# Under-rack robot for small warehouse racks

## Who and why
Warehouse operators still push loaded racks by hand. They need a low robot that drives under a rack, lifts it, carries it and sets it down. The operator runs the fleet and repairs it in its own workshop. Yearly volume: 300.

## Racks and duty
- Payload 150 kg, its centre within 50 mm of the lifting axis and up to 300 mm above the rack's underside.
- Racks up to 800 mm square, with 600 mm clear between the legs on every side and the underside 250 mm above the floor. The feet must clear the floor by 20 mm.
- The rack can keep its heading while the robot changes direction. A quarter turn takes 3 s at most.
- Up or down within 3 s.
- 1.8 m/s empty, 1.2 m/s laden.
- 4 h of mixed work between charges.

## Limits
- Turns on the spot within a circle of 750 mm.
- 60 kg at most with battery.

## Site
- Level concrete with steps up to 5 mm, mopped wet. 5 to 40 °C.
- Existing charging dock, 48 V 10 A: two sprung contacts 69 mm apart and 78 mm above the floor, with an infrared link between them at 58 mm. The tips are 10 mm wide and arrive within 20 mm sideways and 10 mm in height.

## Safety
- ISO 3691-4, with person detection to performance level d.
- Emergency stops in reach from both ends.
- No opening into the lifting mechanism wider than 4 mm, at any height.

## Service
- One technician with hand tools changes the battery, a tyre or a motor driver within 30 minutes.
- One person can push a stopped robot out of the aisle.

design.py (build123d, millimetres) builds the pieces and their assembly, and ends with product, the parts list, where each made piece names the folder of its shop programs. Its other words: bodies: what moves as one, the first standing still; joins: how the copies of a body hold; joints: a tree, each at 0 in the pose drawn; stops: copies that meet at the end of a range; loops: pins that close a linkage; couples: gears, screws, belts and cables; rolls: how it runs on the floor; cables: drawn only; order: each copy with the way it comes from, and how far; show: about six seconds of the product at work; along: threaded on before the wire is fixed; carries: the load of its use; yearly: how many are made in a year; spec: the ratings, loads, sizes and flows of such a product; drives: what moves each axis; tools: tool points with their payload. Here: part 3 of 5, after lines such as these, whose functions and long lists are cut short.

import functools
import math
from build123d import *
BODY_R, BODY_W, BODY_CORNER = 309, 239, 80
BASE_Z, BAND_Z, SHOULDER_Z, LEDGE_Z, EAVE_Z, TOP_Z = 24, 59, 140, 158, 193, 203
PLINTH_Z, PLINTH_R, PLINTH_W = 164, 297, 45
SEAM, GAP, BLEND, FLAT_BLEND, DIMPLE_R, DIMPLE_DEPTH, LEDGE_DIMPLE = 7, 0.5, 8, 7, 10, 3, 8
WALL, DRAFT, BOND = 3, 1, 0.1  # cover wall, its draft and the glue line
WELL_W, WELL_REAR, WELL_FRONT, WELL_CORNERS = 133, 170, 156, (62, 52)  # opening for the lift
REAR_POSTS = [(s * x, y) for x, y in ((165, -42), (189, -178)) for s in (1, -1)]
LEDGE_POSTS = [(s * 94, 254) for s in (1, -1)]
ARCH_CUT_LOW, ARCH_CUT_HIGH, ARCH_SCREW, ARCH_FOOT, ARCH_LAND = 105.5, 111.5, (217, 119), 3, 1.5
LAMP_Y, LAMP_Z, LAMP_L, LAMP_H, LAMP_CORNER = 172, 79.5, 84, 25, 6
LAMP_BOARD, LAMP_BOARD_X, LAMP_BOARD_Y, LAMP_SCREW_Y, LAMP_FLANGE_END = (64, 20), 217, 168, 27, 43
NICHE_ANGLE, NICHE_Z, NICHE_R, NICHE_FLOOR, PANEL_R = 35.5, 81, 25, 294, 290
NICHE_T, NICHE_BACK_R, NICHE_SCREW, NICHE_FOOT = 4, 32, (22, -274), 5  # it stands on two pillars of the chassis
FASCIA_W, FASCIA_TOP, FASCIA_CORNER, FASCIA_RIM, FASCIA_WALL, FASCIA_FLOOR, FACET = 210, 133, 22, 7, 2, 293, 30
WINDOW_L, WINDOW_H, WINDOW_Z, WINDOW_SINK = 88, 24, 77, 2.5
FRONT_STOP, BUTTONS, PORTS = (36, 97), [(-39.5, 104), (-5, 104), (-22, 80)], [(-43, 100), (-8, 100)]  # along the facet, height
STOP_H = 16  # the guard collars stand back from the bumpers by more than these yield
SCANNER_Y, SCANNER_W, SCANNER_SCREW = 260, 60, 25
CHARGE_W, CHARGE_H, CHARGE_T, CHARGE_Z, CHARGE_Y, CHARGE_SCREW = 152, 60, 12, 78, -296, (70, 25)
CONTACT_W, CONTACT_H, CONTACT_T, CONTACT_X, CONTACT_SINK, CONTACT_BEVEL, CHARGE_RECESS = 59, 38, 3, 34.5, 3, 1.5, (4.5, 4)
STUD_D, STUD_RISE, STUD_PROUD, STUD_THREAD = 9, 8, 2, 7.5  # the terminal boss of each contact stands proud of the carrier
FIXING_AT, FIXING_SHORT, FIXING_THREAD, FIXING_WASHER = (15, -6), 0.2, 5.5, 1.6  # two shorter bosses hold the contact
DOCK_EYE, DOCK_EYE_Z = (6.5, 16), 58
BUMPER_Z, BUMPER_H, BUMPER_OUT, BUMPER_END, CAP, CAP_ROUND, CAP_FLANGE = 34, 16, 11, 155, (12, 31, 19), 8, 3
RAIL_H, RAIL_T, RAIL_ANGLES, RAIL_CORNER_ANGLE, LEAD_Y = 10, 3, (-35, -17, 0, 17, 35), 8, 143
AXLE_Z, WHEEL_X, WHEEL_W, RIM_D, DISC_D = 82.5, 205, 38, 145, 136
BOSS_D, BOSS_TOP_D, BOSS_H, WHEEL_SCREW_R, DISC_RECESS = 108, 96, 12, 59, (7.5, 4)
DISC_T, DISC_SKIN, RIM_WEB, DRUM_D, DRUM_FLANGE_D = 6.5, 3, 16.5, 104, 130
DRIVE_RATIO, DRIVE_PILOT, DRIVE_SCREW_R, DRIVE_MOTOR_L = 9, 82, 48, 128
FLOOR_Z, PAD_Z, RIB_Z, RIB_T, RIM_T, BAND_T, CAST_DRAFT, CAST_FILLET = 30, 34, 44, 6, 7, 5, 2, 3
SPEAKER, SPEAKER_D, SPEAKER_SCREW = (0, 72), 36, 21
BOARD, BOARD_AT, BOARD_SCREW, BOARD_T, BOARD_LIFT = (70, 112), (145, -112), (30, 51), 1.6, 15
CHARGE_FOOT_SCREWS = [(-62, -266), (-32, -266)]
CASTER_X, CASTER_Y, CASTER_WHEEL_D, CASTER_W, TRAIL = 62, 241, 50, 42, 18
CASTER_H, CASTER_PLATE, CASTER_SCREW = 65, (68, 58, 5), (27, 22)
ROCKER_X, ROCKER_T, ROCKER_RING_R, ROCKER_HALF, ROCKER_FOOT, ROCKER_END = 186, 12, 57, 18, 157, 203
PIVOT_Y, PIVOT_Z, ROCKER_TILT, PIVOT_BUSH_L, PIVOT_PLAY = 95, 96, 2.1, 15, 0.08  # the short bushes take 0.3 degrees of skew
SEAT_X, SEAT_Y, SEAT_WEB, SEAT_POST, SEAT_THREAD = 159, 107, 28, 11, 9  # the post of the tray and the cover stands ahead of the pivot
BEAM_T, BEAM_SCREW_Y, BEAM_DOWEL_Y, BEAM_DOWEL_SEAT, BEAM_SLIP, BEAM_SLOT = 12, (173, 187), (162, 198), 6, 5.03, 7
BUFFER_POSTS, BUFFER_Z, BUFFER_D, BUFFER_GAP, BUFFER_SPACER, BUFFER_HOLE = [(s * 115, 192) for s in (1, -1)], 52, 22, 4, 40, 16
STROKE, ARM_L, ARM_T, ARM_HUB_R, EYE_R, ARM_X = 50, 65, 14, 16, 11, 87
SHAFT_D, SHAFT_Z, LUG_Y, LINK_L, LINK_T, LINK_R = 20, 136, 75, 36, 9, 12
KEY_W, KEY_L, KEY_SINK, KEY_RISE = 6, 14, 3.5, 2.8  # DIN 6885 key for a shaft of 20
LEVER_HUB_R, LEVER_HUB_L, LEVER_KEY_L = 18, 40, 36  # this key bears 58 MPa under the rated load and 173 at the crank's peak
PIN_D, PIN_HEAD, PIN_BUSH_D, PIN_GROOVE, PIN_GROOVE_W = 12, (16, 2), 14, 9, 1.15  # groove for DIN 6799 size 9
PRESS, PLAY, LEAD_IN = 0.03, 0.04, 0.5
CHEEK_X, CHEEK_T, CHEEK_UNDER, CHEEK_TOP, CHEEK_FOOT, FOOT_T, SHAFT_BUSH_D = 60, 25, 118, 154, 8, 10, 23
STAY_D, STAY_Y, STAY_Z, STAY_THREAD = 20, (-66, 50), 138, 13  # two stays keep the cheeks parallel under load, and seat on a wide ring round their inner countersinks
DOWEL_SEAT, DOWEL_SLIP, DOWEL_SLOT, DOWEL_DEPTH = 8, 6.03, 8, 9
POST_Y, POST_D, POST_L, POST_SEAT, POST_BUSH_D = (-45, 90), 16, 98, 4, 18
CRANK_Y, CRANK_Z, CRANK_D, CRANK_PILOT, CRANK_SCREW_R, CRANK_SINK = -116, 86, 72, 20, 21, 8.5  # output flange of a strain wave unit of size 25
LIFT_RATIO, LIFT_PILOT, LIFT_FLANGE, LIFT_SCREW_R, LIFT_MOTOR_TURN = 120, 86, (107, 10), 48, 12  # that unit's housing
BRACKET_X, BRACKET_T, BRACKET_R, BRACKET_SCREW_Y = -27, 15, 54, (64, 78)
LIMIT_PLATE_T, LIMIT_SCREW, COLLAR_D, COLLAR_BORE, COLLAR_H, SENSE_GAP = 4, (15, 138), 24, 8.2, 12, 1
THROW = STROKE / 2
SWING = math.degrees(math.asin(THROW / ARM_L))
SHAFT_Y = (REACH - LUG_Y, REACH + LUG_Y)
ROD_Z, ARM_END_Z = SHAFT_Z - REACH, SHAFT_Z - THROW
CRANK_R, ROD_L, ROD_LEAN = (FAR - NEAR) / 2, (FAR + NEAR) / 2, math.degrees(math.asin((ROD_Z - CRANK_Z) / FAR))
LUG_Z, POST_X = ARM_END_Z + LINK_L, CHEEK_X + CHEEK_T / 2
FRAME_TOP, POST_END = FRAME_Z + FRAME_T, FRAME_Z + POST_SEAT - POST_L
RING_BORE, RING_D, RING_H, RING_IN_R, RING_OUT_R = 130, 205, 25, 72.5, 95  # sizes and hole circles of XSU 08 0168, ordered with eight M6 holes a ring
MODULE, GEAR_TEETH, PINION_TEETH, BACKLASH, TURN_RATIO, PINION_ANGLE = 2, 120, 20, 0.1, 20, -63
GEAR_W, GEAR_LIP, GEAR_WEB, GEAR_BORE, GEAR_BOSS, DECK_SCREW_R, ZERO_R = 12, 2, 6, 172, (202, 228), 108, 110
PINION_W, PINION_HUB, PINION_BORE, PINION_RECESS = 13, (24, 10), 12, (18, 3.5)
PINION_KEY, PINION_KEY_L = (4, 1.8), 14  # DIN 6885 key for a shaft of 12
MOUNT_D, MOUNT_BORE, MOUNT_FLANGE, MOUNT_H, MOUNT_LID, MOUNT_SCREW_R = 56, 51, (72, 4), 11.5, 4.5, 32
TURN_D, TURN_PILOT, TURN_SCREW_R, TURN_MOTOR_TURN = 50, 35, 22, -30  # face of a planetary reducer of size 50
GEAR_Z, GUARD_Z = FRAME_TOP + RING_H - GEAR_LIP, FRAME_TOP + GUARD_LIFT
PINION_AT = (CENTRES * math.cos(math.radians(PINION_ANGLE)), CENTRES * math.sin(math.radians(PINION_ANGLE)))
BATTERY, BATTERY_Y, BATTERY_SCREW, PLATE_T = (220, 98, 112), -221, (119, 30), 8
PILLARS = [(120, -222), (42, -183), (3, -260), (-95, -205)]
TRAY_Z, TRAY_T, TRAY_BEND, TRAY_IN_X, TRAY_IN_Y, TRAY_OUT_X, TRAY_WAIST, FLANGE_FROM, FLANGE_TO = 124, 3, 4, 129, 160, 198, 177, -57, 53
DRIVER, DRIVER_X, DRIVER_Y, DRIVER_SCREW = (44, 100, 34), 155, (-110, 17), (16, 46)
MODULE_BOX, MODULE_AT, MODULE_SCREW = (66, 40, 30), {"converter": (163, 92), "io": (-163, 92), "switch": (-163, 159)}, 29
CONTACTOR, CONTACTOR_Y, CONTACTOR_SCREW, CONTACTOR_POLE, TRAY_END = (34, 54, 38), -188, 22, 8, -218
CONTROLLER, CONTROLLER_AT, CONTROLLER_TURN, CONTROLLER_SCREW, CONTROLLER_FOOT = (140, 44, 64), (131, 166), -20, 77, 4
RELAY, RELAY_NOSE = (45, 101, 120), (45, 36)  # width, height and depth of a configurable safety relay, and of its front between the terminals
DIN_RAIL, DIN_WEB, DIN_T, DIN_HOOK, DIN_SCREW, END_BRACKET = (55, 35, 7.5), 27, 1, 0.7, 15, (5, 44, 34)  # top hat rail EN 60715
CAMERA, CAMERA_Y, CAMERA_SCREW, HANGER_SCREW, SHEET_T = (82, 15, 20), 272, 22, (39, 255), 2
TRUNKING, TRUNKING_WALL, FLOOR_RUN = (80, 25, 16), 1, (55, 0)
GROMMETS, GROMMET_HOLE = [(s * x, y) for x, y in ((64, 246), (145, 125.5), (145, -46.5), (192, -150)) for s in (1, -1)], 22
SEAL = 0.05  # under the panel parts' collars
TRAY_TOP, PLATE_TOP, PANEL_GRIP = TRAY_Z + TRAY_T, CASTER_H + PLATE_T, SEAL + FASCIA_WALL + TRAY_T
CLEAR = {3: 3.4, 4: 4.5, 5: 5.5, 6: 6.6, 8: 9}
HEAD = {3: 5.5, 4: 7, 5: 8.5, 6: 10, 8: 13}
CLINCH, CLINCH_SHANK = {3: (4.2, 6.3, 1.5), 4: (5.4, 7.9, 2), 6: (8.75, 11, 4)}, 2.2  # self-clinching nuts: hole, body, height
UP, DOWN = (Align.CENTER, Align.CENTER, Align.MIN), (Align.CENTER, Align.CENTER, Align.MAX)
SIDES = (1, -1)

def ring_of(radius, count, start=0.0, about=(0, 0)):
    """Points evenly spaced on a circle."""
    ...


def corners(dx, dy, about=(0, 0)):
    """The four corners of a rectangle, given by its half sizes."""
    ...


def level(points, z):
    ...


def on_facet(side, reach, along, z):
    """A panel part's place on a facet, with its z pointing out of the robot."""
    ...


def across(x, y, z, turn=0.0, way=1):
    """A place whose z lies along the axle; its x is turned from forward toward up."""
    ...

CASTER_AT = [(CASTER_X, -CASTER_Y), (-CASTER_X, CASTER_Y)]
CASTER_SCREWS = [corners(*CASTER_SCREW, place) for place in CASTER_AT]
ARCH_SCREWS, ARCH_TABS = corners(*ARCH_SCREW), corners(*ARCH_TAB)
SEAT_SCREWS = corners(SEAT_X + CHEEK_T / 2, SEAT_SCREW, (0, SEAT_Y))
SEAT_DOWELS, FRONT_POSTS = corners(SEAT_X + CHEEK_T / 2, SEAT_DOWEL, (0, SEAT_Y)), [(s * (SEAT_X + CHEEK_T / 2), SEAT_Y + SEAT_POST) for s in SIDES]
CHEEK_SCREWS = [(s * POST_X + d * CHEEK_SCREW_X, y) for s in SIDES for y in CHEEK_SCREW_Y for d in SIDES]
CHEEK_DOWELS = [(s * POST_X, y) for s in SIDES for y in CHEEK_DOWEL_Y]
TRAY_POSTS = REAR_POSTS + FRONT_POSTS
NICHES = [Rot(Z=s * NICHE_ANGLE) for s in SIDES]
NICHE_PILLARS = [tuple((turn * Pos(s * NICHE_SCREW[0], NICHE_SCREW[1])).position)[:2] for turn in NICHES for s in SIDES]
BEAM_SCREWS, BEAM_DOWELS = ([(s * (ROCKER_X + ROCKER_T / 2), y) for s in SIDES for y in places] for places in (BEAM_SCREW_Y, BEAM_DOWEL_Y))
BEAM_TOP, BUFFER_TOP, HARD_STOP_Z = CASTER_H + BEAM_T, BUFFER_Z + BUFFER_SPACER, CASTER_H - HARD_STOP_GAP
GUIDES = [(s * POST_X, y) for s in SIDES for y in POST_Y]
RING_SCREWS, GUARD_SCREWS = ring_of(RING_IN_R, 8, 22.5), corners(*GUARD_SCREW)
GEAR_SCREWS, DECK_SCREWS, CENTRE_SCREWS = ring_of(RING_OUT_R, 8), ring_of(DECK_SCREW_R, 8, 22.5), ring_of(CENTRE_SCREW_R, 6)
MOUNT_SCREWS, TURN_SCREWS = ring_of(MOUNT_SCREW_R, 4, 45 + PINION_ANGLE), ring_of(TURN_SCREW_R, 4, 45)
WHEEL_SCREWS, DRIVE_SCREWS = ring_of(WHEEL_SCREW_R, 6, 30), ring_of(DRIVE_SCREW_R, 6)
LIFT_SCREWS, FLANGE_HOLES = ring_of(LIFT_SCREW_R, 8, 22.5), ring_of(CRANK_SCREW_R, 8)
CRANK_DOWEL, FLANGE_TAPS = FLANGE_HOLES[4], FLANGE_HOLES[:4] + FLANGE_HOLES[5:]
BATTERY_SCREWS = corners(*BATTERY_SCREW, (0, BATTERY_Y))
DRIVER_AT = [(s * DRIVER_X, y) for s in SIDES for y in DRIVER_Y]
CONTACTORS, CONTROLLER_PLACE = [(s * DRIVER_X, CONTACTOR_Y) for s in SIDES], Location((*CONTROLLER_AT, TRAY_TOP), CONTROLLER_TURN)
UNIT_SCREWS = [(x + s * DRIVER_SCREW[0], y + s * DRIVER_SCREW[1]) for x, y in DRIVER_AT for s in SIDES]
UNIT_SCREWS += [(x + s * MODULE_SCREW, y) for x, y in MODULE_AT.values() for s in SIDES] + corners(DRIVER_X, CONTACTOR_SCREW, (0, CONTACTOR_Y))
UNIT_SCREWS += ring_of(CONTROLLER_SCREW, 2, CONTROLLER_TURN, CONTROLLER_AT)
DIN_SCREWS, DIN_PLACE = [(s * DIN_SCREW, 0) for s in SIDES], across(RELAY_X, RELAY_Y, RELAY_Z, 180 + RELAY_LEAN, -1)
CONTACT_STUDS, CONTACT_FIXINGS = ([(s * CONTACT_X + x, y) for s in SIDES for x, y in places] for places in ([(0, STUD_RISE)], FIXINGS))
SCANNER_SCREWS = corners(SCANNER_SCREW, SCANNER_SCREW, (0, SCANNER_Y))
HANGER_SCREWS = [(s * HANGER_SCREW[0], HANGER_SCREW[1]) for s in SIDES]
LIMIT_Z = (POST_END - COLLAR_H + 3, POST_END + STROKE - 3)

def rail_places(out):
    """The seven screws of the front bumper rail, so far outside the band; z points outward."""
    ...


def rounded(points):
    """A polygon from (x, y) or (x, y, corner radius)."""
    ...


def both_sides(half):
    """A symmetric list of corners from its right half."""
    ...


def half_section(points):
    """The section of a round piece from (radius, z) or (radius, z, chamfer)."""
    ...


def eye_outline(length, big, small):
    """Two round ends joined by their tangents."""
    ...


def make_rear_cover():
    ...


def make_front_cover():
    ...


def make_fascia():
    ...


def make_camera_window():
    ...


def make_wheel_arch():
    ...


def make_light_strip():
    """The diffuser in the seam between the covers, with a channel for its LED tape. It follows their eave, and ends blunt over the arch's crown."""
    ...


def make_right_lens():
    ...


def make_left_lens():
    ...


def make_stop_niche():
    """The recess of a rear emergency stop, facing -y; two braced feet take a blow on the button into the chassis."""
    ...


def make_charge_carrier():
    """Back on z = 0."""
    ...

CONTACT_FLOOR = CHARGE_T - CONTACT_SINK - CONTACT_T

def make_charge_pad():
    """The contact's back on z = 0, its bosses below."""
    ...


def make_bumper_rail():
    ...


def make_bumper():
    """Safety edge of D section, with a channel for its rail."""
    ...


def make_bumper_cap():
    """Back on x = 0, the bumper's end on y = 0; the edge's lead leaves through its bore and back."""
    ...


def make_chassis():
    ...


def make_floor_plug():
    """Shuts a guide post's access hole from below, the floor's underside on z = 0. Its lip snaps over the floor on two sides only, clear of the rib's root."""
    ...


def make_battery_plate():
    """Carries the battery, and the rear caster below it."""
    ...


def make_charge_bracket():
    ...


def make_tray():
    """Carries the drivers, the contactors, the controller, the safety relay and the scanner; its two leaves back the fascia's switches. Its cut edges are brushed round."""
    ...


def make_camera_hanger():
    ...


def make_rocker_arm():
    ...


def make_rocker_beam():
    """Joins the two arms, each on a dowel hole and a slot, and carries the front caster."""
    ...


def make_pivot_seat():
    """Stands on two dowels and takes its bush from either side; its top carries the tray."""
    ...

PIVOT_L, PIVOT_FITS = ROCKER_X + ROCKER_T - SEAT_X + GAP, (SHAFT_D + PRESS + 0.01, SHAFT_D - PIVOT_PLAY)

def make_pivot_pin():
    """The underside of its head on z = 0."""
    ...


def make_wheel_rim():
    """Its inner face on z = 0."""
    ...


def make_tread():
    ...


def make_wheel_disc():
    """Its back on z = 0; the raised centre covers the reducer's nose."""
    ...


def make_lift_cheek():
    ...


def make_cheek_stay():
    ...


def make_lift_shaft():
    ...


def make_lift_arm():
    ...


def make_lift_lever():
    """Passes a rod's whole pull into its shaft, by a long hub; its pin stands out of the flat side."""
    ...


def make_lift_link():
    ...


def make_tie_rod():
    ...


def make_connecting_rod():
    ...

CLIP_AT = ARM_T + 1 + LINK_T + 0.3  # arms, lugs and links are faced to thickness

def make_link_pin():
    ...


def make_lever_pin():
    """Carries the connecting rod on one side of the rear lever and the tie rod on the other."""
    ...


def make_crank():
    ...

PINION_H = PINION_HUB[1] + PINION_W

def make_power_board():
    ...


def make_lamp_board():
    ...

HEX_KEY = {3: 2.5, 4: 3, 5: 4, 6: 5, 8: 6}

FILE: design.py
def screw(d, length, head, key, socket_z):
    """Any socket screw: the section of its head, then the shank."""
    with BuildPart() as part:
        revolve(half_section([*head, (d / 2, -length, 0.1 * d), (0, -length)]), Axis.Z)
        with BuildSketch(Plane.XY.offset(socket_z)):
            RegularPolygon(key / 2, 6, major_radius=False)
        extrude(amount=-0.5 * d, mode=Mode.SUBTRACT)
    return part.part


@functools.cache
def make_screw(name):
    """ISO 4762 cap, ISO 10642 countersunk, ISO 7380 button head or ISO 4026 set screw, such as "ISO4762 M6x20"."""
    kind, size = name.split(" M")
    d, length = map(int, size.split("x"))
    heads = {"ISO4762": ([(0, d), (HEAD[d] / 2, d, 0.08 * d), (HEAD[d] / 2, 0), (d / 2, 0)], HEX_KEY[d], d),
             "ISO10642": ([(0, 0), (1.12 * d, 0), (d / 2, -0.62 * d)], HEX_KEY[d] * 0.8, 0),
             "ISO7380": ([(0, 0.55 * d), (0.42 * d, 0.55 * d), (0.78 * d, 0.3 * d), (0.88 * d, 0), (d / 2, 0)], HEX_KEY[d] * 0.8, 0.55 * d),
             "ISO4026": ([(0, 0), (d / 2, 0)], d / 2, 0)}
    return screw(d, length, *heads[kind])


def make_lamp_screw():
    return screw(2.2, 6.5, [(0, 1.6), (2, 1.6, 0.6), (2, 0), (1.1, 0)], 1.5, 1.6)


def make_ring(bore, outside, height):
    """Washers and rubber buffers."""
    with BuildPart() as part:
        Cylinder(outside / 2, height, align=UP)
        Hole(bore / 2)
    return part.part


def make_nut(d, flats, height):
    with BuildPart() as part:
        with BuildSketch():
            RegularPolygon(flats / 2, 6, major_radius=False)
            Circle(d / 2, mode=Mode.SUBTRACT)
        extrude(amount=height)
    return part.part


def make_spacer(d, length):
    """Hexagon spacer with a stud below and a tapped hole above."""
    with BuildPart() as part:
        with BuildSketch():
            RegularPolygon({3: 2.75, 4: 3.5, 6: 5}[d], 6, major_radius=False)
        extrude(amount=length)
        Cylinder(d / 2, d + 4, align=DOWN)
        with Locations((0, 0, length)):
            Hole(d / 2, d + 6)
    return part.part


def make_clinch_nut(d):
    """Its shoulder on z = 0, its knurled shank above."""
    hole, body, height = CLINCH[d]
    with BuildPart() as part:
        Cylinder(hole / 2, CLINCH_SHANK, align=UP)
        Cylinder(body / 2, height, align=DOWN)
        Hole(d / 2)
    return part.part


def make_dowel(d=6, length=16):
    with BuildPart() as part:
        Cylinder(d / 2, length, align=UP)
        chamfer(part.edges().filter_by(GeomType.CIRCLE), d / 10)
    return part.part


def make_bush(bore, outside, length, flange, flange_t):
    """Flanged plain bush, PTFE on steel; the flange stands on z = 0."""
    with BuildPart() as part:
        revolve(half_section([(bore / 2, flange_t, 0.3), (flange / 2, flange_t), (flange / 2, 0), (outside / 2, 0), (outside / 2, -length, 0.3), (bore / 2, -length)]), Axis.Z)
    return part.part


def make_grommet():
    """The tray's underside on z = 0."""
    r, lip = GROMMET_HOLE / 2, 2
    with BuildPart() as part:
        revolve(half_section([(r - lip, -lip), (r + lip, -lip, 1), (r + lip, 0), (r, 0), (r, TRAY_T), (r + lip, TRAY_T), (r + lip, TRAY_T + lip, 1), (r - lip, TRAY_T + lip)]), Axis.Z)
    return part.part


def make_trunking():
    """Along x with its lid on, its sticky back on z = 0."""
    length, width, height = TRUNKING
    with BuildPart() as part:
        with BuildSketch(Plane.YZ):
            with Locations((0, height / 2)):
                Rectangle(width, height)
                Rectangle(width - 2 * TRUNKING_WALL, height - 2 * TRUNKING_WALL, mode=Mode.SUBTRACT)
        extrude(amount=length / 2, both=True)
    return part.part


def make_din_rail():
    """Along x, its web on z = 0."""
    (length, width, height), web, t = DIN_RAIL, DIN_WEB / 2, DIN_T
    with BuildPart() as part:
        extrude(Plane.YZ * rounded([*both_sides([(web, 0), (web, height - t), (width / 2, height - t), (width / 2, height), (web - t, height), (web - t, t)])]), length / 2, both=True)
        with Locations(DIN_SCREWS):
            Hole(CLEAR[4] / 2)
    return part.part


def din_foot():
    """In y and z: the groove of what clips onto the rail, with a catch behind each lip."""
    _, width, height = DIN_RAIL
    edge, catch, under = width / 2, width / 2 - DIN_HOOK, height - DIN_T
    return rounded(both_sides([(edge, 0), (edge, under - 2), (catch, under), (edge, under), (edge, height)]))


def make_end_bracket():
    with BuildPart() as part:
        with Locations((0, 0, DIN_T)):
            Box(*END_BRACKET, align=UP)
        extrude(Plane.YZ * din_foot(), END_BRACKET[0], both=True, mode=Mode.SUBTRACT)
    return part.part


def make_key(length):
    with BuildPart() as part:
        Box(KEY_W, KEY_W, length, align=(Align.MIN, Align.CENTER, Align.CENTER))
    return part.part


def make_clip():
    with BuildPart() as part:
        with BuildSketch():
            Circle(9.25)
            Circle(PIN_GROOVE / 2, mode=Mode.SUBTRACT)
            Rectangle(10, 7.6, align=(Align.MIN, Align.CENTER), mode=Mode.SUBTRACT)
        extrude(amount=1.1)
    return part.part


# ================================================================ Bought units

def servo_sockets(size, length):
    """Where the power and the encoder lead leave a servo."""
    return [(size / 2 + 8, 0, -length * 0.45), (size / 2 + 8, 0, 16 - length)]


def make_servo(size, length):
    """Servo motor, its flange on z = 0: square stator housing, and a round cap over brake and encoder."""
    hole_r, stator = {40: 23, 60: 35}[size], round(0.62 * length)  # standard 40 and 60 mm servo flanges
    with BuildPart() as part:
        with BuildSketch():
            Rectangle(size, size)
            Circle(size * 0.65, mode=Mode.INTERSECT)
        extrude(amount=-stator)
        with Locations(level(ring_of(hole_r + 1, 4, 45), -8)):
            Cylinder(size / 10, length, align=DOWN, mode=Mode.SUBTRACT)
        with Locations(level(ring_of(hole_r, 4, 45), -8)):
            Cylinder(size / 16, size / 15, align=DOWN)
        with Locations((0, 0, -stator)):
            Cylinder(size / 2 - 1, length - stator, align=DOWN)
        with Locations(servo_sockets(size, length)):
            Box(12, 16, 16, align=(Align.MAX, Align.CENTER, Align.CENTER))
        revolve(half_section([(0, 0), (size * 0.1 + 0.05, 0), *rotor_steps(size, length, 0.05), (size * 0.1 + 0.05, 6 - length), (0, 6 - length)]), Axis.Z, mode=Mode.SUBTRACT)
    return part.part


def rotor_steps(size, length, gap=0.0):
    """Magnet core, brake disc and encoder disc along a servo's shaft."""
    spans = [(size * 0.28, -14, -length * 0.6), (size * 0.38, -length * 0.72, -length * 0.72 - 4), (size * 0.3, 12 - length, 10 - length)]
    return [p for r, top, low in spans for p in ((size * 0.1 + gap, top + gap), (r + gap, top + gap), (r + gap, low - gap), (size * 0.1 + gap, low - gap))]


def make_rotor(size, length, reach):
    """A servo's rotor, with the reducer's sun gear at its tip."""
    with BuildPart() as part:
        revolve(half_section([(0, reach), (size * 0.1, reach), *rotor_steps(size, length), (size * 0.1, 7 - length), (0, 7 - length)]), Axis.Z)
    return part.part


DRUM_SEAT = WHEEL_X + WHEEL_W - DISC_T - RIM_WEB - ROCKER_X - ROCKER_T
LIFT_REDUCER_L, LIFT_MOTOR_L, TURN_REDUCER_L, TURN_MOTOR_L = 60, 110, 66, 74
LIFT_FACE, PINION_SEAT = -ARM_T / 2 - BRACKET_X, MOUNT_LID + 1


def make_wheel_reducer():
    """The fixed part of the planetary hub; z = 0 seats on the rocker arm."""
    with BuildPart() as part:
        revolve(half_section([(6.05, -ROCKER_T), (DRIVE_PILOT / 2 - 0.02, -ROCKER_T, LEAD_IN), (DRIVE_PILOT / 2 - 0.02, 0), (55, 0), (55, 10), (40, 10), (40, 22), (44, 22), (44, 30), (40, 30), (40, 40), (6.05, 40)]), Axis.Z)
        with Locations(DRIVE_SCREWS):
            Hole(3)
    return part.part


def make_wheel_drum():
    """The hub's turning ring gear, with the flange for the wheel."""
    r, flange = DRUM_D / 2 - 0.02, DRUM_FLANGE_D / 2
    with BuildPart() as part:
        revolve(half_section([(40.05, 11), (r, 11), (r, DRUM_SEAT - 8), (flange, DRUM_SEAT - 8), (flange, DRUM_SEAT), (r, DRUM_SEAT), (r, DRUM_SEAT + RIM_WEB - 1, 1), (44, DRUM_SEAT + RIM_WEB - 1), (44, 50, 2), (0, 50),
                              (0, 40.05), (40.05, 40.05), (40.05, 30.05), (44.05, 30.05), (44.05, 21.95), (40.05, 21.95)]), Axis.Z)
        with Locations(WHEEL_SCREWS):
            Hole(2)
    return part.part


def make_lift_reducer():
    """Strain wave unit of size 25 with its motor adapter; z = 0 seats on the bracket."""
    (d, t), pilot = LIFT_FLANGE, LIFT_PILOT / 2 - 0.02
    with BuildPart() as part:
        with BuildSketch(Plane.XY.offset(-LIFT_REDUCER_L)):
            RectangleRounded(60, 60, 8, rotation=LIFT_MOTOR_TURN)
        extrude(amount=18)
        revolve(half_section([(0, 18 - LIFT_REDUCER_L), (28, 18 - LIFT_REDUCER_L), (28, -22), (42, -22, 2), (42, -t), (d / 2, -t), (d / 2, 0), (pilot, 0), (pilot, 17, LEAD_IN), (0, 17)]), Axis.Z)
        revolve(half_section([(0, -LIFT_REDUCER_L), (6.05, -LIFT_REDUCER_L), (6.05, -18.05), (36.05, -18.05), (36.05, 10.05), (32.05, 10.05), (32.05, 17), (0, 17)]), Axis.Z, mode=Mode.SUBTRACT)
        with Locations(LIFT_SCREWS):
            Cylinder(CLEAR[5] / 2, t, align=DOWN, mode=Mode.SUBTRACT)
    return part.part


def make_lift_output():
    """The flexspline and the crossed roller bearing's inner ring."""
    with BuildPart() as part:
        revolve(half_section([(0, -10), (6.5, -10), (6.5, -18), (36, -18), (36, 10), (32, 10), (32, LIFT_FACE), (CRANK_PILOT / 2, LIFT_FACE, LEAD_IN), (CRANK_PILOT / 2, LIFT_FACE - 4), (0, LIFT_FACE - 4)]), Axis.Z)
        with Locations(level(FLANGE_TAPS, LIFT_FACE)):
            Hole(4, 13)
        with Locations((*CRANK_DOWEL, LIFT_FACE)):
            Hole(2.5 + PLAY / 2, 5)
    return part.part

def make_turn_reducer():
    """Planetary, size 50; z = 0 seats under the mount's lid."""
    r = TURN_D / 2
    with BuildPart() as part:
        with BuildSketch(Plane.XY.offset(-TURN_REDUCER_L)):
            RectangleRounded(42, 42, 6)
        extrude(amount=14)
        revolve(half_section([(0, 14 - TURN_REDUCER_L), (r, 14 - TURN_REDUCER_L, 2), (r, 0), (TURN_PILOT / 2 - 0.02, 0), (TURN_PILOT / 2 - 0.02, 4, LEAD_IN), (0, 4)]), Axis.Z)
        revolve(half_section([(0, -TURN_REDUCER_L), (4.05, -TURN_REDUCER_L), (4.05, -30.05), (16.05, -30.05), (16.05, -19.95), (8.55, -19.95), (8.55, 4), (0, 4)]), Axis.Z, mode=Mode.SUBTRACT)
        with Locations(TURN_SCREWS):
            Cylinder(2, 10, align=DOWN, mode=Mode.SUBTRACT)
    return part.part


TURN_SHAFT_END = PINION_SEAT + PINION_H - PINION_RECESS[1] - 0.3


def make_turn_output():
    with BuildPart() as part:
        revolve(half_section([(0, -22), (4.5, -22), (4.5, -30), (16, -30), (16, -20), (8.5, -20), (8.5, PINION_SEAT), (PINION_BORE / 2 - 0.01, PINION_SEAT), (PINION_BORE / 2 - 0.01, TURN_SHAFT_END, LEAD_IN), (0, TURN_SHAFT_END)]), Axis.Z)
        with Locations((PINION_BORE / 2 - 2.5, 0, PINION_SEAT + 3)):
            Box(PINION_KEY[0], PINION_KEY[0], PINION_KEY_L, align=(Align.MIN, Align.CENTER, Align.MIN))
        with Locations((0, 0, TURN_SHAFT_END)):
            Hole(2, 11)
    return part.part


RACE_R = (RING_BORE + RING_D) / 4


def make_inner_ring():
    with BuildPart() as part:
        revolve(half_section([(RING_BORE / 2, 0, 1), (RACE_R, 0), (RACE_R, 8), (RACE_R + 4, 12.5), (RACE_R, 17), (RACE_R, RING_H - 1), (RING_BORE / 2, RING_H - 1, 1)]), Axis.Z)
        with Locations(level(RING_SCREWS, RING_H - 1)):
            CounterBoreHole(CLEAR[6] / 2, 5.5, 6)
    return part.part


def make_outer_ring():
    race = RACE_R + 0.05
    with BuildPart() as part:
        revolve(half_section([(race, 1), (RING_D / 2, 1, 1), (RING_D / 2, RING_H, LEAD_IN), (race, RING_H), (race, 17), (race + 4, 12.5), (race, 8)]), Axis.Z)
        with Locations(GEAR_SCREWS):
            Hole(3)
    return part.part


CASTER_AXLE = CASTER_WHEEL_D / 2 - CASTER_H


def make_caster_plate():
    with BuildPart() as part:
        with BuildSketch():
            RectangleRounded(*CASTER_PLATE[:2], 7)
            with Locations(corners(*CASTER_SCREW)):
                Circle(CLEAR[6] / 2, mode=Mode.SUBTRACT)
        extrude(amount=-CASTER_PLATE[2])
        Cylinder(25, 10, align=DOWN)
        revolve(half_section([(0, -10), (8.05, -10), (8.05, -5.05), (12.05, -5.05), (12.05, -1), (0, -1)]), Axis.Z, mode=Mode.SUBTRACT)
    return part.part


def make_caster_fork():
    """Kingpin, race and the blade between the twin wheels, trailing toward -y."""
    with BuildPart() as part:
        revolve(half_section([(0, -14), (25, -14), (25, -10.05), (8, -10.05), (8, -5), (12, -5), (12, -2), (0, -2)]), Axis.Z)
        extrude(Plane.YZ * rounded([(20, -13), (-TRAIL + 6, CASTER_AXLE - 10, 8), (-TRAIL - 12, CASTER_AXLE - 10, 8), (-22, -13)]), 2.5, both=True)
        with Locations(across(0, -TRAIL, CASTER_AXLE)):
            Hole(5.02)
    return part.part


def make_caster_wheels():
    half, r = CASTER_W / 2, CASTER_WHEEL_D / 2
    with BuildPart() as part:
        revolve(Plane.XZ * rounded([(0, -half), (r, -half, 4), (r, -2.6, 3), (5, -2.6), (5, 2.6), (r, 2.6, 3), (r, half, 4), (0, half)]), Axis.Z)
    return part.part


STOP_L, BUTTON_L = 36, 22  # behind the panel


def make_stop_switch():
    """The panel's face on z = 0: contact body behind it, bezel and guard collar before it."""
    with BuildPart() as part:
        revolve(half_section([(0, -STOP_L), (11, -STOP_L, 1), (11, 0), (19.5, 0), (21, STOP_H), (19.5, STOP_H), (18, 2), (14, 2), (14, 3), (6.05, 3), (6.05, -8), (0, -8)]), Axis.Z)
        with Locations([(s * 20, -3, STOP_H + 3) for s in SIDES]):
            Cylinder(11, 14, rotation=(0, 90, 0), mode=Mode.SUBTRACT)
    return part.part


def make_stop_button():
    with BuildPart() as part:
        revolve(Plane.XZ * rounded([(0, -8), (6, -8), (6, 7), (15, 7), (15, STOP_H, 3), (0, STOP_H + 1)]), Axis.Z)
    return part.part


def make_push_button():
    with BuildPart() as part:
        revolve(half_section([(0, -BUTTON_L), (9.5, -BUTTON_L, 1), (9.5, 0), (11, 0), (11, 2.5, 1), (8, 2.5), (8, 1), (6.5, 1), (6.5, 2.5, 0.4), (0, 2.5)]), Axis.Z)
    return part.part


def make_service_port():
    with BuildPart() as part:
        revolve(half_section([(0, -BUTTON_L), (9.5, -BUTTON_L, 1), (9.5, 0), (13, 0), (13, 2.5, 0.6), (0, 2.5)]), Axis.Z)
        with Locations((0, 0, 2.5)):
            Box(7, 13, 10, align=DOWN, mode=Mode.SUBTRACT)
    return part.part


SCANNER_BASE, SCANNER_GLASS, SCANNER_CAP, SCANNER_RIM = PLINTH_Z + 1 - TRAY_TOP, 21, 17, 2
SCANNER_SOCKETS = [(s * SCANNER_W / 2, y, 12) for s, y in ((-1, -14), (1, -14), (-1, 0), (-1, 14))]  # data, supply, safety outputs, field inputs


def make_scanner():
    with BuildPart() as part:
        with BuildSketch():
            RectangleRounded(SCANNER_W, SCANNER_W, 4)
        extrude(amount=SCANNER_BASE)
        with Locations(level(corners(SCANNER_SCREW, SCANNER_SCREW), SCANNER_BASE)):
            CounterBoreHole(CLEAR[3] / 2, 3, 4)
        with Locations(SCANNER_SOCKETS):
            Cylinder(5, 8, rotation=(0, 90, 0))
    return part.part


def make_scanner_window():
    with BuildPart() as part:
        Cone(26, 27.5, SCANNER_GLASS, align=UP)
    return part.part


def make_scanner_cap():
    """The cap, and the spine behind the window that carries it."""
    with BuildPart() as part:
        Cylinder(SCANNER_W / 2, SCANNER_CAP, align=UP)
        chamfer(part.edges().group_by(Axis.Z)[0], SCANNER_RIM)
        with Locations((0, -SCANNER_W / 2, -SCANNER_GLASS)):
            Box(36, 12, SCANNER_GLASS + SCANNER_CAP, align=(Align.CENTER, Align.MIN, Align.MIN))
        with Locations((0, 0, -SCANNER_GLASS)):
            Cone(26, 27.5, SCANNER_GLASS, align=UP, mode=Mode.SUBTRACT)
    return part.part


def make_camera():
    """Its back on z = 0."""
    with BuildPart() as part:
        with BuildSketch():
            SlotOverall(CAMERA[0], CAMERA[2])
        extrude(amount=CAMERA[1])
        with Locations([(x, 0, CAMERA[1]) for x in (-28, -8, 28)]):
            Hole(4.5, 1)
        with Locations([Pos(s * CAMERA_SCREW) * Rot(X=180) for s in SIDES]):
            Hole(1.5, 6)
    return part.part


def make_dock_eye():
    with BuildPart() as part:
        with BuildSketch():
            RectangleRounded(DOCK_EYE[0] - 2 * BOND, DOCK_EYE[1] - 2 * BOND, 2)
        extrude(amount=CHARGE_T)
        with Locations([(0, s * 4, CHARGE_T) for s in SIDES]):
            Hole(2, 1)
    return part.part


LUG_EXIT = (14, 0, 3.2)


def make_lug():
    """Ring terminal DIN 46234 4-6, its barrel toward +x."""
    with BuildPart() as part:
        extrude(eye_outline(9, 4, 2.5), 1, dir=(0, 0, 1))
        with Locations(Pos(*LUG_EXIT) * Rot(Y=90)):
            Cylinder(3, 6, align=DOWN)
        Hole(2.15)
    return part.part


def make_proximity_switch(length):
    """Its sensing face on z = 0."""
    with BuildPart() as part:
        Cylinder(4, length, align=DOWN)
    return part.part


def make_led_tape():
    with BuildPart() as part:
        Box(74, 5, 1.5, align=DOWN)
    return part.part


def make_speaker():
    with BuildPart() as part:
        with BuildSketch():
            RectangleRounded(50, 50, 4)
            Circle(SPEAKER_D / 2, mode=Mode.SUBTRACT)
            with Locations(corners(SPEAKER_SCREW, SPEAKER_SCREW)):
                Circle(CLEAR[4] / 2, mode=Mode.SUBTRACT)
        extrude(amount=2)
        revolve(half_section([(SPEAKER_D / 2, 2), (22, 2), (15, 10), (15, 18), (0, 18), (0, 7), (6, 7)]), Axis.Z)
    return part.part


BATTERY_SOCKET, REMOTE_SOCKET = (BATTERY[0] / 2 + 10, 0, 70), (-BATTERY[0] / 2 - 5, 0, 100)


def make_battery():
    with BuildPart() as part:
        with BuildSketch():
            RectangleRounded(*BATTERY[:2], 8)
        extrude(amount=BATTERY[2])
        fillet(part.edges().group_by(Axis.Z)[-1], 4)
        with BuildSketch():
            RectangleRounded(2 * BATTERY_SCREW[0] + 14, 2 * BATTERY_SCREW[1] + 14, 4)
            with Locations(corners(*BATTERY_SCREW)):
                Circle(CLEAR[5] / 2, mode=Mode.SUBTRACT)
        extrude(amount=2)
        with Locations(BATTERY_SOCKET):
            Box(10, 36, 18, align=(Align.MAX, Align.CENTER, Align.CENTER))
        with Locations(REMOTE_SOCKET):
            Box(5, 12, 10, align=(Align.MIN, Align.CENTER, Align.CENTER))
    return part.part


def make_case(size, body, screws, sockets, socket=(12, 12, 10)):
    """An electronic unit: a base plate with two screw holes, a case, and keyed sockets on top."""
    with BuildPart() as part:
        Box(*size[:2], 3, align=UP)
        with BuildSketch():
            RectangleRounded(*body, 2)
        extrude(amount=size[2])
        with Locations(screws):
            Hole(CLEAR[4] / 2)
        with Locations(sockets):
            Box(*socket)
    return part.part


DRIVER_SOCKETS = [(x, y, DRIVER[2]) for x in (-12, 12) for y in (-30, -10, 10, 30)]
DRIVER_PINOUT = ["supply", "switches", "stop in", "CAN in", "CAN out", "stop out", "encoder", "motor"]  # what each socket is keyed for, on all four drivers
MODULE_SOCKETS = [(x, y, MODULE_BOX[2]) for y in (-10, 10) for x in range(-21, 22, 7)]
CONTACTOR_SOCKETS = [*((CONTACTOR_POLE, s * CONTACTOR_POLE, CONTACTOR[2]) for s in SIDES), (-CONTACTOR_POLE, 0, CONTACTOR[2])]  # two poles; coil and mirror contact
CONTROLLER_SOCKETS = [(x, CONTROLLER[1] / 2, 14) for x in range(-56, 57, 16)]
RELAY_SOCKETS = [(x, y, DIN_T + RELAY[2] - RELAY_NOSE[1]) for y in (-44, -30, 30, 44) for x in range(-18, 19, 9)]  # ten below the tray, ten above it


def make_driver():
    return make_case(DRIVER, (DRIVER[0], 2 * DRIVER_SCREW[1] - 10), [(s * DRIVER_SCREW[0], s * DRIVER_SCREW[1]) for s in SIDES], DRIVER_SOCKETS)


def make_module():
    return make_case(MODULE_BOX, (2 * MODULE_SCREW - 10, MODULE_BOX[1]), [(s * MODULE_SCREW, 0) for s in SIDES], MODULE_SOCKETS, (6, 10, 10))


def make_contactor():
    return make_case(CONTACTOR, (CONTACTOR[0], CONTACTOR[0]), [(0, s * CONTACTOR_SCREW) for s in SIDES], CONTACTOR_SOCKETS)


def make_controller():
    """A finned case that bridges the tray's screw on two feet, with its sockets low in front."""
    length, width, height = CONTROLLER
    with BuildPart() as part:
        Box(2 * CONTROLLER_SCREW + 10, 16, 3, align=UP)
        with BuildSketch():
            RectangleRounded(length, width, 6)
        extrude(amount=height)
        Box(length - 16, width, CONTROLLER_FOOT, align=UP, mode=Mode.SUBTRACT)
        with Locations([(s * CONTROLLER_SCREW, 0) for s in SIDES]):
            Hole(CLEAR[4] / 2)
        with Locations((0, 0, height)):
            with GridLocations(10, 0, 13, 1):
                Box(4, width, 8, align=DOWN, mode=Mode.SUBTRACT)
        with Locations(CONTROLLER_SOCKETS):
            Box(14, 10, 12)
    return part.part


def make_safety_relay():
    """On its rail's web at z = 0, with plug-in terminals above and below its front."""
    width, height, depth = RELAY
    with BuildPart() as part:
        with Locations((0, 0, DIN_T)):
            Box(width, height, depth - RELAY_NOSE[1], align=UP)
            Box(width, RELAY_NOSE[0], depth, align=UP)
        extrude(Plane.YZ * din_foot(), width, both=True, mode=Mode.SUBTRACT)
        with Locations(RELAY_SOCKETS):
            Box(7, 10, 10)
    return part.part


# ================================================================ Places

HALF_TURNS = [Rot(), Rot(Z=180)]
HUBS = [across(s * (ROCKER_X + ROCKER_T), 0, AXLE_Z, way=s) for s in SIDES]
WHEELS = [across(s * WHEEL_X, 0, AXLE_Z, way=s) for s in SIDES]
PIVOTS = [across(s * (ROCKER_X + ROCKER_T), PIVOT_Y, PIVOT_Z, way=-s) for s in SIDES]
SHAFTS = [across(0, y, SHAFT_Z, 180 + SWING) for y in SHAFT_Y]
ARMS = [across(s * ARM_X, y, SHAFT_Z, 180 + SWING, s) for y in SHAFT_Y for s in SIDES]
LEVERS = [across(-ARM_T / 2, y, SHAFT_Z, 270 + SWING) for y in SHAFT_Y]
LUG_PLACES = [across(s * ARM_X, y, LUG_Z, way=1) if s > 0 else across(s * ARM_X, y, LUG_Z, 180, -1) for y in (-LUG_Y, LUG_Y) for s in SIDES]
CRANK = across(-ARM_T / 2, CRANK_Y, CRANK_Z, ROD_LEAN)
LINK_X, ROD_X = ARM_X + ARM_T + 1, ARM_T / 2 + 1
LINKS = [across(s * LINK_X, y, ARM_END_Z, 90, s) for y in (-LUG_Y, LUG_Y) for s in SIDES]
ROD, TIE = CRANK * Pos(CRANK_R, 0, ARM_T + 1), across(-ROD_X, SHAFT_Y[0] + THROW, ROD_Z, way=-1)
EYES = [place * Pos(x) for place, length in [*((p, LINK_L) for p in LINKS), (ROD, ROD_L), (TIE, 2 * LUG_Y)] for x in (0, length)]
LIFT_UNIT = across(BRACKET_X, CRANK_Y, CRANK_Z)
LIFT_MOTOR = LIFT_UNIT * Location((0, 0, -LIFT_REDUCER_L), LIFT_MOTOR_TURN)
TURN_UNIT = Location((*PINION_AT, FRAME_TOP + MOUNT_H - MOUNT_LID), (0, 0, TURN_MOTOR_TURN))
PINION = Location((*PINION_AT, TURN_UNIT.position.Z), (0, 0, PINION_ANGLE + 180 - 180 / PINION_TEETH))
CHARGE = Location(Plane.XZ.offset(-CHARGE_Y - CHARGE_T)) * Pos(0, CHARGE_Z)
TERMINALS = [CHARGE * Pos(x, y, -STUD_PROUD) * Rot(Z=turn) * Rot(X=180) for (x, y), turn in zip(CONTACT_STUDS, (0, 180))]
STOPS = [n * Pos(0, -NICHE_FLOOR, NICHE_Z) * Rot(X=90) for n in NICHES] + [on_facet(s, PANEL_R + SEAL, *FRONT_STOP) for s in SIDES]
PANEL_PARTS = [on_facet(-1, PANEL_R + SEAL, *p) for p in BUTTONS] + [on_facet(1, PANEL_R + SEAL, *p) for p in PORTS]
LAMPS = [turn * across(s * LAMP_BOARD_X, LAMP_BOARD_Y, LAMP_Z, 90 - s * 90, s) for s in SIDES for turn in HALF_TURNS]
LIMITS = [across(POST_X - COLLAR_D / 2 - SENSE_GAP, POST_Y[1], z) for z in LIMIT_Z]
FORWARD = Plane((0, 0, 0), x_dir=(-1, 0, 0), z_dir=(0, 1, 0)).location
SCANNER, CAMERA_PLACE, DOCK_SENSOR = Pos(0, SCANNER_Y, TRAY_TOP), Pos(0, CAMERA_Y, WINDOW_Z) * FORWARD, CHARGE * Pos(0, DOCK_EYE_Z - CHARGE_Z)
TAPES, ZERO_SWITCH = [turn * Pos(WELL_W + 40, 0, TOP_Z - 3) for turn in HALF_TURNS], Pos(0, -ZERO_R, GEAR_Z - 4 - SENSE_GAP)
# Every machine screw has thread lock or a locking patch, but for the two on the charge terminals, which have conical spring washers.
SCREWS = {"Seat screw": "ISO4762 M8x20", "End screw": "ISO4762 M8x16", "Post screw": "ISO10642 M8x20", "Collar screw": "ISO4762 M8x25", "Stay screw": "ISO10642 M6x35", "Niche screw": "ISO4762 M6x16",
          "Cheek screw": "ISO7380 M6x16", "Bracket screw": "ISO4762 M6x20", "Hub screw": "ISO4762 M6x20", "Gear screw": "ISO4762 M6x20", "Ring screw": "ISO4762 M6x30",
          "Foot screw, thread lock": "ISO4762 M6x12", "Tray screw": "ISO7380 M6x12", "Cover screw": "ISO7380 M6x12", "Beam screw": "ISO4762 M6x25",
          "Front caster screw": "ISO4762 M6x16", "Rear caster screw": "ISO4762 M6x12", "Plate screw": "ISO10642 M6x20", "Deck screw": "ISO10642 M6x20",
          "Crank screw": "ISO4762 M8x16", "Lug screw": "ISO4762 M5x20", "Battery screw, thread lock": "ISO4762 M5x10", "Set screw": "ISO4026 M5x6",
          "Wheel screw": "ISO4762 M4x25", "Lift reducer screw": "ISO4762 M5x25", "Turn reducer screw": "ISO7380 M4x12", "Pinion screw, thread lock": "ISO7380 M4x10",
          "Mount screw": "ISO4762 M4x12", "Limit plate screw": "ISO4762 M4x12", "Arch screw": "ISO4762 M4x12", "Speaker screw": "ISO4762 M4x12", "Charge screw": "ISO4762 M4x16",
          "Unit screw, thread lock": "ISO4762 M4x8", "Hanger screw, thread lock": "ISO4762 M4x8", "Zero flag screw, thread lock": "ISO4762 M4x6", "Terminal screw": "ISO4762 M4x8", "Pad screw, thread lock": "ISO4762 M4x6",
          "Scanner screw": "ISO4762 M3x40", "Guard screw": "ISO7380 M3x8", "Skirt screw": "ISO7380 M3x8", "Camera screw": "ISO4762 M3x6", "Board screw": "ISO4762 M3x6", "Rail screw": "ISO10642 M3x10", "Centre screw": "ISO10642 M3x16"}


def at(points, z=0.0, place=Location()):
    return [place * Pos(x, y, z) for x, y in points]


def put(part, places):
    return [place * part for place in places]


def screws(name, places):
    return put(make_screw(SCREWS[name]), places)


if __name__ == "__main__":
    FLIP, HOME = Rot(X=180), [Location()]
    END_WASHERS = [p * Pos(Z=ARM_T) for p in ARMS] + [p * Pos(Z=PIVOT_L) for p in PIVOTS]
    ARCH_SEATS = at(ARCH_SCREWS, PAD_Z + ARCH_FOOT) + at(ARCH_TABS, TRAY_TOP + ARCH_FOOT)
    COVER_SEATS = at(TRAY_POSTS, TOP_Z - DIMPLE_DEPTH) + at(LEDGE_POSTS, LEDGE_Z - LEDGE_DIMPLE)
    assembly = Compound(children=[
        *put(make_chassis(), HOME),  # Chassis
        *put(make_floor_plug(), at(GUIDES, BASE_Z)),  # Floor plug
        *put(make_rear_cover(), HOME),  # Rear cover
        *put(make_front_cover(), HOME),  # Front cover
        *put(make_fascia(), HOME),  # Fascia
        *put(make_camera_window(), [Pos(0, FASCIA_FLOOR - WINDOW_SINK + BOND, WINDOW_Z) * FORWARD]),  # Camera window
        *put(make_wheel_arch(), [t * Pos(Z=AXLE_Z) for t in HALF_TURNS]),  # Wheel arch
        *put(make_ring(4.3, 9, 0.8), ARCH_SEATS),  # Arch washer
        *screws("Arch screw", [p * Pos(Z=0.8) for p in ARCH_SEATS]),  # Arch screw
        *put(make_light_strip(), HALF_TURNS),  # Light strip
        *put(make_led_tape(), TAPES),  # LED tape
        *put(make_right_lens(), HALF_TURNS),  # Right lamp lens
        *put(make_left_lens(), HALF_TURNS),  # Left lamp lens
        *put(make_lamp_board(), LAMPS),  # Lamp board
        *put(make_lamp_screw(), [p * Pos(s * LAMP_SCREW_Y) * FLIP for p in LAMPS for s in SIDES]),  # Lamp screw
        *put(make_stop_niche(), NICHES),  # Stop niche
        *put(make_ring(6.4, 12, 1.6), at(NICHE_PILLARS, CASTER_H + NICHE_FOOT)),  # Niche washer
        *screws("Niche screw", at(NICHE_PILLARS, CASTER_H + NICHE_FOOT + 1.6)),  # Niche screw
        *put(make_stop_switch(), STOPS),  # Emergency stop switch
        *put(make_stop_button(), STOPS),  # Emergency stop button
        *put(make_nut(22, 27, 4), [p * Pos(Z=-4 - t) for p, t in zip(STOPS, (NICHE_T, NICHE_T, PANEL_GRIP, PANEL_GRIP))]),  # Stop nut
        *put(make_push_button(), PANEL_PARTS[:1]),  # Power button
        *put(make_push_button(), PANEL_PARTS[1:2]),  # Push button
        *put(make_push_button(), PANEL_PARTS[2:3]),  # Brake release button
        *put(make_service_port(), PANEL_PARTS[3:4]),  # Service port
        *put(make_service_port(), PANEL_PARTS[4:]),  # Charge socket
        *put(make_nut(19, 22, 3), [p * Pos(Z=-3 - PANEL_GRIP) for p in PANEL_PARTS]),  # Panel nut
        *put(make_spacer(6, TRAY_Z - PAD_Z), at(REAR_POSTS, PAD_Z)),  # Tray spacer
        *put(make_spacer(6, TOP_Z - DIMPLE_DEPTH - WALL - TRAY_TOP), at(TRAY_POSTS, TRAY_TOP)),  # Cover spacer
        *put(make_spacer(6, LEDGE_Z - LEDGE_DIMPLE - WALL - TRAY_TOP), at(LEDGE_POSTS, TRAY_TOP)),  # Ledge spacer
        *put(make_ring(6.4, 12, 1.6), COVER_SEATS),  # Cover washer
        *screws("Cover screw", [p * Pos(Z=1.6) for p in COVER_SEATS]),  # Cover screw
        *put(make_bumper_rail(), HALF_TURNS),  # Bumper rail
        *screws("Rail screw", [t * p for t in HALF_TURNS for p in rail_places(RAIL_T)]),  # Rail screw
        *put(make_bumper(), HALF_TURNS),  # Bumper
        *put(make_bumper_cap(), [t * Rot(Y=turn) * Pos(BODY_W, BUMPER_END, s * BUMPER_Z) for t in HALF_TURNS for s, turn in zip(SIDES, (0, 180))]),  # Bumper cap

        *put(make_charge_bracket(), HOME),  # Charge bracket
        *put(make_clinch_nut(4), at(corners(*CHARGE_SCREW), -TRAY_T, CHARGE)),  # Charge clinch nut
        *screws("Foot screw, thread lock", at(CHARGE_FOOT_SCREWS, PAD_Z + TRAY_T)),  # Foot screw, thread lock
        *put(make_charge_carrier(), [CHARGE]),  # Charge carrier
        *put(make_charge_pad(), at([(s * CONTACT_X, 0) for s in SIDES], CONTACT_FLOOR, CHARGE)),  # Charge pad
        *put(make_ring(4.3, 12, FIXING_WASHER), at(CONTACT_FIXINGS, -FIXING_WASHER, CHARGE)),  # Pad washer
        *screws("Pad screw, thread lock", [p * FLIP for p in at(CONTACT_FIXINGS, -FIXING_WASHER, CHARGE)]),  # Pad screw, thread lock
        *put(make_lug(), TERMINALS),  # Ring terminal
        *put(make_ring(4.3, 7.8, 1), [p * Pos(Z=1) for p in TERMINALS]),  # Terminal washer
        *screws("Terminal screw", [p * Pos(Z=2) for p in TERMINALS]),  # Terminal screw
        *screws("Charge screw", at(corners(*CHARGE_SCREW), CHARGE_T - CHARGE_RECESS[1], CHARGE)),  # Charge screw
        *put(make_dock_eye(), [DOCK_SENSOR]),  # Docking sensor
        *put(make_battery_plate(), [Pos(Z=CASTER_H)]),  # Battery plate
        *screws("Plate screw", at(PILLARS, PLATE_TOP)),  # Plate screw
        *put(make_battery(), [Pos(0, BATTERY_Y, PLATE_TOP)]),  # Battery
        *screws("Battery screw, thread lock", at(BATTERY_SCREWS, PLATE_TOP + 2)),  # Battery screw, thread lock
        *put(make_spacer(3, BOARD_LIFT), at(corners(*BOARD_SCREW, BOARD_AT), PAD_Z)),  # Board spacer
        *put(make_power_board(), at([BOARD_AT], PAD_Z + BOARD_LIFT)),  # Power board
        *screws("Board screw", at(corners(*BOARD_SCREW, BOARD_AT), PAD_Z + BOARD_LIFT + BOARD_T)),  # Board screw
        *put(make_speaker(), at([SPEAKER], PAD_Z)),  # Speaker
        *screws("Speaker screw", at(corners(SPEAKER_SCREW, SPEAKER_SCREW, SPEAKER), PAD_Z + 2)),  # Speaker screw
        *put(make_tray(), HOME),  # Electronics tray
        *put(make_clinch_nut(6), at(LEDGE_POSTS, TRAY_Z)),  # Ledge clinch nut
        *put(make_clinch_nut(4), at(UNIT_SCREWS + ARCH_TABS, TRAY_Z) + [p * FLIP for p in at(HANGER_SCREWS, TRAY_TOP)] + at(DIN_SCREWS, -TRAY_T, DIN_PLACE)),  # Unit clinch nut
        *put(make_clinch_nut(3), at(SCANNER_SCREWS, TRAY_Z)),  # Scanner clinch nut
        *put(make_grommet(), at(GROMMETS, TRAY_Z)),  # Grommet
        *put(make_trunking(), at([(s * FLOOR_RUN[0], FLOOR_RUN[1]) for s in SIDES], FLOOR_Z)),  # Cable trunking
        *screws("Tray screw", at(BUFFER_POSTS, TRAY_TOP)),  # Tray screw
        *put(make_driver(), at(DRIVER_AT, TRAY_TOP)),  # Servo driver
        *put(make_contactor(), [Pos(x, y, TRAY_TOP) * turn for (x, y), turn in zip(CONTACTORS, HALF_TURNS)]),  # Contactor
        *put(make_module(), at([MODULE_AT["converter"]], TRAY_TOP)),  # Converter
        *put(make_module(), at([MODULE_AT["io"]], TRAY_TOP)),  # IO module
        *put(make_module(), at([MODULE_AT["switch"]], TRAY_TOP)),  # Network switch
        *put(make_din_rail(), [DIN_PLACE]),  # DIN rail
        *put(make_safety_relay(), [DIN_PLACE]),  # Safety relay
        *put(make_end_bracket(), [DIN_PLACE * Pos(s * (RELAY[0] + END_BRACKET[0]) / 2) for s in SIDES]),  # End bracket
        *put(make_controller(), [CONTROLLER_PLACE]),  # Controller
        *screws("Unit screw, thread lock", at(DIN_SCREWS, DIN_T, DIN_PLACE) + at(UNIT_SCREWS, TRAY_TOP + 3)),  # Unit screw, thread lock
        *put(make_scanner(), [SCANNER]),  # Scanner base
        *put(make_scanner_window(), [SCANNER * Pos(Z=SCANNER_BASE)]),  # Scanner window
        *put(make_scanner_cap(), [SCANNER * Pos(Z=SCANNER_BASE + SCANNER_GLASS)]),  # Scanner cap
        *screws("Scanner screw", at(SCANNER_SCREWS, TRAY_TOP + SCANNER_BASE - 4)),  # Scanner screw
        *put(make_camera_hanger(), HOME),  # Camera hanger
        *screws("Hanger screw, thread lock", [p * FLIP for p in at(HANGER_SCREWS, TRAY_Z - SHEET_T)]),  # Hanger screw, thread lock
        *put(make_camera(), [CAMERA_PLACE]),  # Depth camera
        *screws("Camera screw", [Pos(s * CAMERA_SCREW, CAMERA_Y - SHEET_T, WINDOW_Z) * Rot(X=90) for s in SIDES]),  # Camera screw

        *put(make_caster_plate(), at(CASTER_AT, CASTER_H)),  # Caster plate
        *put(make_caster_fork(), at(CASTER_AT, CASTER_H)),  # Caster fork
        *put(make_caster_wheels(), [across(x, y - TRAIL, CASTER_WHEEL_D / 2) for x, y in CASTER_AT]),  # Caster wheel
        *screws("Rear caster screw", [p * FLIP for p in at(CASTER_SCREWS[0], CASTER_H - CASTER_PLATE[2])]),  # Rear caster screw
        *screws("Front caster screw", [p * FLIP for p in at(CASTER_SCREWS[1], CASTER_H - CASTER_PLATE[2])]),  # Front caster screw
        *put(make_pivot_seat(), [across(x, SEAT_Y, PIVOT_Z) for x in (SEAT_X, -SEAT_X - CHEEK_T)]),  # Pivot seat
        *put(make_dowel(), at(SEAT_DOWELS, PAD_Z - DOWEL_SEAT)),  # Seat dowel
        *screws("Seat screw", at(SEAT_SCREWS, PAD_Z + FOOT_T)),  # Seat screw
        *put(make_bush(SHAFT_D, SHAFT_BUSH_D, PIVOT_BUSH_L, 30, 1.5), [across(s * (SEAT_X + CHEEK_T), PIVOT_Y, PIVOT_Z, way=s) for s in SIDES]),  # Pivot bush
        *put(make_pivot_pin(), PIVOTS),  # Pivot pin

        *put(make_rocker_arm(), [across(x, 0, AXLE_Z) for x in (ROCKER_X, -ROCKER_X - ROCKER_T)]),  # Rocker arm
        *put(make_rocker_beam(), [Pos(Z=CASTER_H)]),  # Rocker beam
        *put(make_dowel(5, 12), at(BEAM_DOWELS, BEAM_TOP + BEAM_DOWEL_SEAT - 12)),  # Beam dowel
        *screws("Beam screw", [p * FLIP for p in at(BEAM_SCREWS, CASTER_H)]),  # Beam screw
        *put(make_spacer(6, BUFFER_SPACER), at(BUFFER_POSTS, BUFFER_Z)),  # Buffer spacer
        *put(make_ring(12, BUFFER_D, CASTER_H - BUFFER_GAP - BUFFER_Z), at(BUFFER_POSTS, BUFFER_Z)),  # Lower buffer
        *put(make_ring(12, BUFFER_D, BUFFER_TOP - BUFFER_GAP - BEAM_TOP), at(BUFFER_POSTS, BEAM_TOP + BUFFER_GAP)),  # Upper buffer
        *put(make_ring(6.6, BUFFER_D, 2), at(BUFFER_POSTS, BUFFER_TOP)),  # Buffer washer
        *put(make_spacer(6, TRAY_Z - BUFFER_TOP - 2), at(BUFFER_POSTS, BUFFER_TOP + 2)),  # Front tray spacer
        *put(make_servo(60, DRIVE_MOTOR_L), [p * Pos(Z=-ROCKER_T) for p in HUBS]),  # Drive motor
        *put(make_rotor(60, DRIVE_MOTOR_L, ROCKER_T + 39), [p * Pos(Z=-ROCKER_T) for p in HUBS]),  # Drive rotor
        *put(make_wheel_reducer(), HUBS),  # Wheel reducer
        *put(make_wheel_drum(), HUBS),  # Wheel drum
        *screws("Hub screw", [p * FLIP for hub in HUBS for p in at(DRIVE_SCREWS, -ROCKER_T, hub)]),  # Hub screw
        *put(make_wheel_rim(), WHEELS),  # Wheel rim
        *put(make_tread(), WHEELS),  # Tread
        *put(make_wheel_disc(), [p * Pos(Z=WHEEL_W - DISC_T) for p in WHEELS]),  # Wheel disc
        *screws("Wheel screw", [p for wheel in WHEELS for p in at(WHEEL_SCREWS, WHEEL_W - DISC_RECESS[1], wheel)]),  # Wheel screw

        *put(make_lift_cheek(), [across(x, 0, 0) for x in (CHEEK_X, -CHEEK_X - CHEEK_T)]),  # Lift cheek
        *put(make_dowel(), at(CHEEK_DOWELS, PAD_Z - DOWEL_SEAT)),  # Cheek dowel
        *screws("Cheek screw", at(CHEEK_SCREWS, PAD_Z + CHEEK_FOOT)),  # Cheek screw
        *put(make_cheek_stay(), [across(0, y, STAY_Z) for y in STAY_Y]),  # Cheek stay
        *screws("Stay screw", [across(s * (CHEEK_X + CHEEK_T), y, STAY_Z, way=s) for s in SIDES for y in STAY_Y]),  # Stay screw
        *put(make_bush(SHAFT_D, SHAFT_BUSH_D, CHEEK_T - 1.5, 30, 1.5), [across(s * (CHEEK_X + CHEEK_T), y, SHAFT_Z, way=s) for s in SIDES for y in SHAFT_Y]),  # Shaft bush
        *put(make_bush(POST_D, POST_BUSH_D, 35, 24, 1), at(GUIDES, CHEEK_TOP)),  # Guide bush
        *put(make_lift_shaft(), SHAFTS),  # Lift shaft
        *put(make_lift_arm(), ARMS),  # Lift arm
        *put(make_lift_lever(), LEVERS),  # Lift lever
        *put(make_key(KEY_L), [p * Pos(SHAFT_D / 2 - KEY_SINK, 0, ARM_T - KEY_L / 2) for p in ARMS]),  # Key
        *put(make_key(LEVER_KEY_L), [p * Pos(SHAFT_D / 2 - KEY_SINK, 0, LEVER_HUB_L / 2) for p in LEVERS]),  # Lever key
        *screws("Set screw", [p * Pos(-ARM_HUB_R + PLAY / 2, 0, hub / 2) * Rot(Y=-90) for places, hub in ((ARMS, ARM_T), (LEVERS, LEVER_HUB_L)) for p in places]),  # Set screw
        *put(make_ring(8.4, 24, 2), END_WASHERS),  # End washer
        *screws("End screw", [p * Pos(Z=2) for p in END_WASHERS]),  # End screw
        *put(make_link_pin(), [p * Pos(ARM_L) for p in ARMS] + [LEVERS[1] * Pos(ARM_L, 0, ARM_T) * FLIP] + LUG_PLACES + [CRANK * Pos(CRANK_R)]),  # Link pin
        *put(make_lever_pin(), [LEVERS[0] * Pos(ARM_L)]),  # Lever pin
        *put(make_lift_link(), LINKS),  # Lift link
        *put(make_connecting_rod(), [ROD]),  # Connecting rod
        *put(make_tie_rod(), [TIE]),  # Tie rod
        *put(make_bush(PIN_D, PIN_BUSH_D, LINK_T - 1, 20, 1), [p * FLIP for p in EYES]),  # Link bush
        *put(make_clip(), [across(*(p * Pos(Z=CLIP_AT - ARM_T - 1 + 0.02)).position, -90, round(math.copysign(1, p.position.X))) for p in EYES]),  # Clip
        *put(make_crank(), [CRANK]),  # Crank
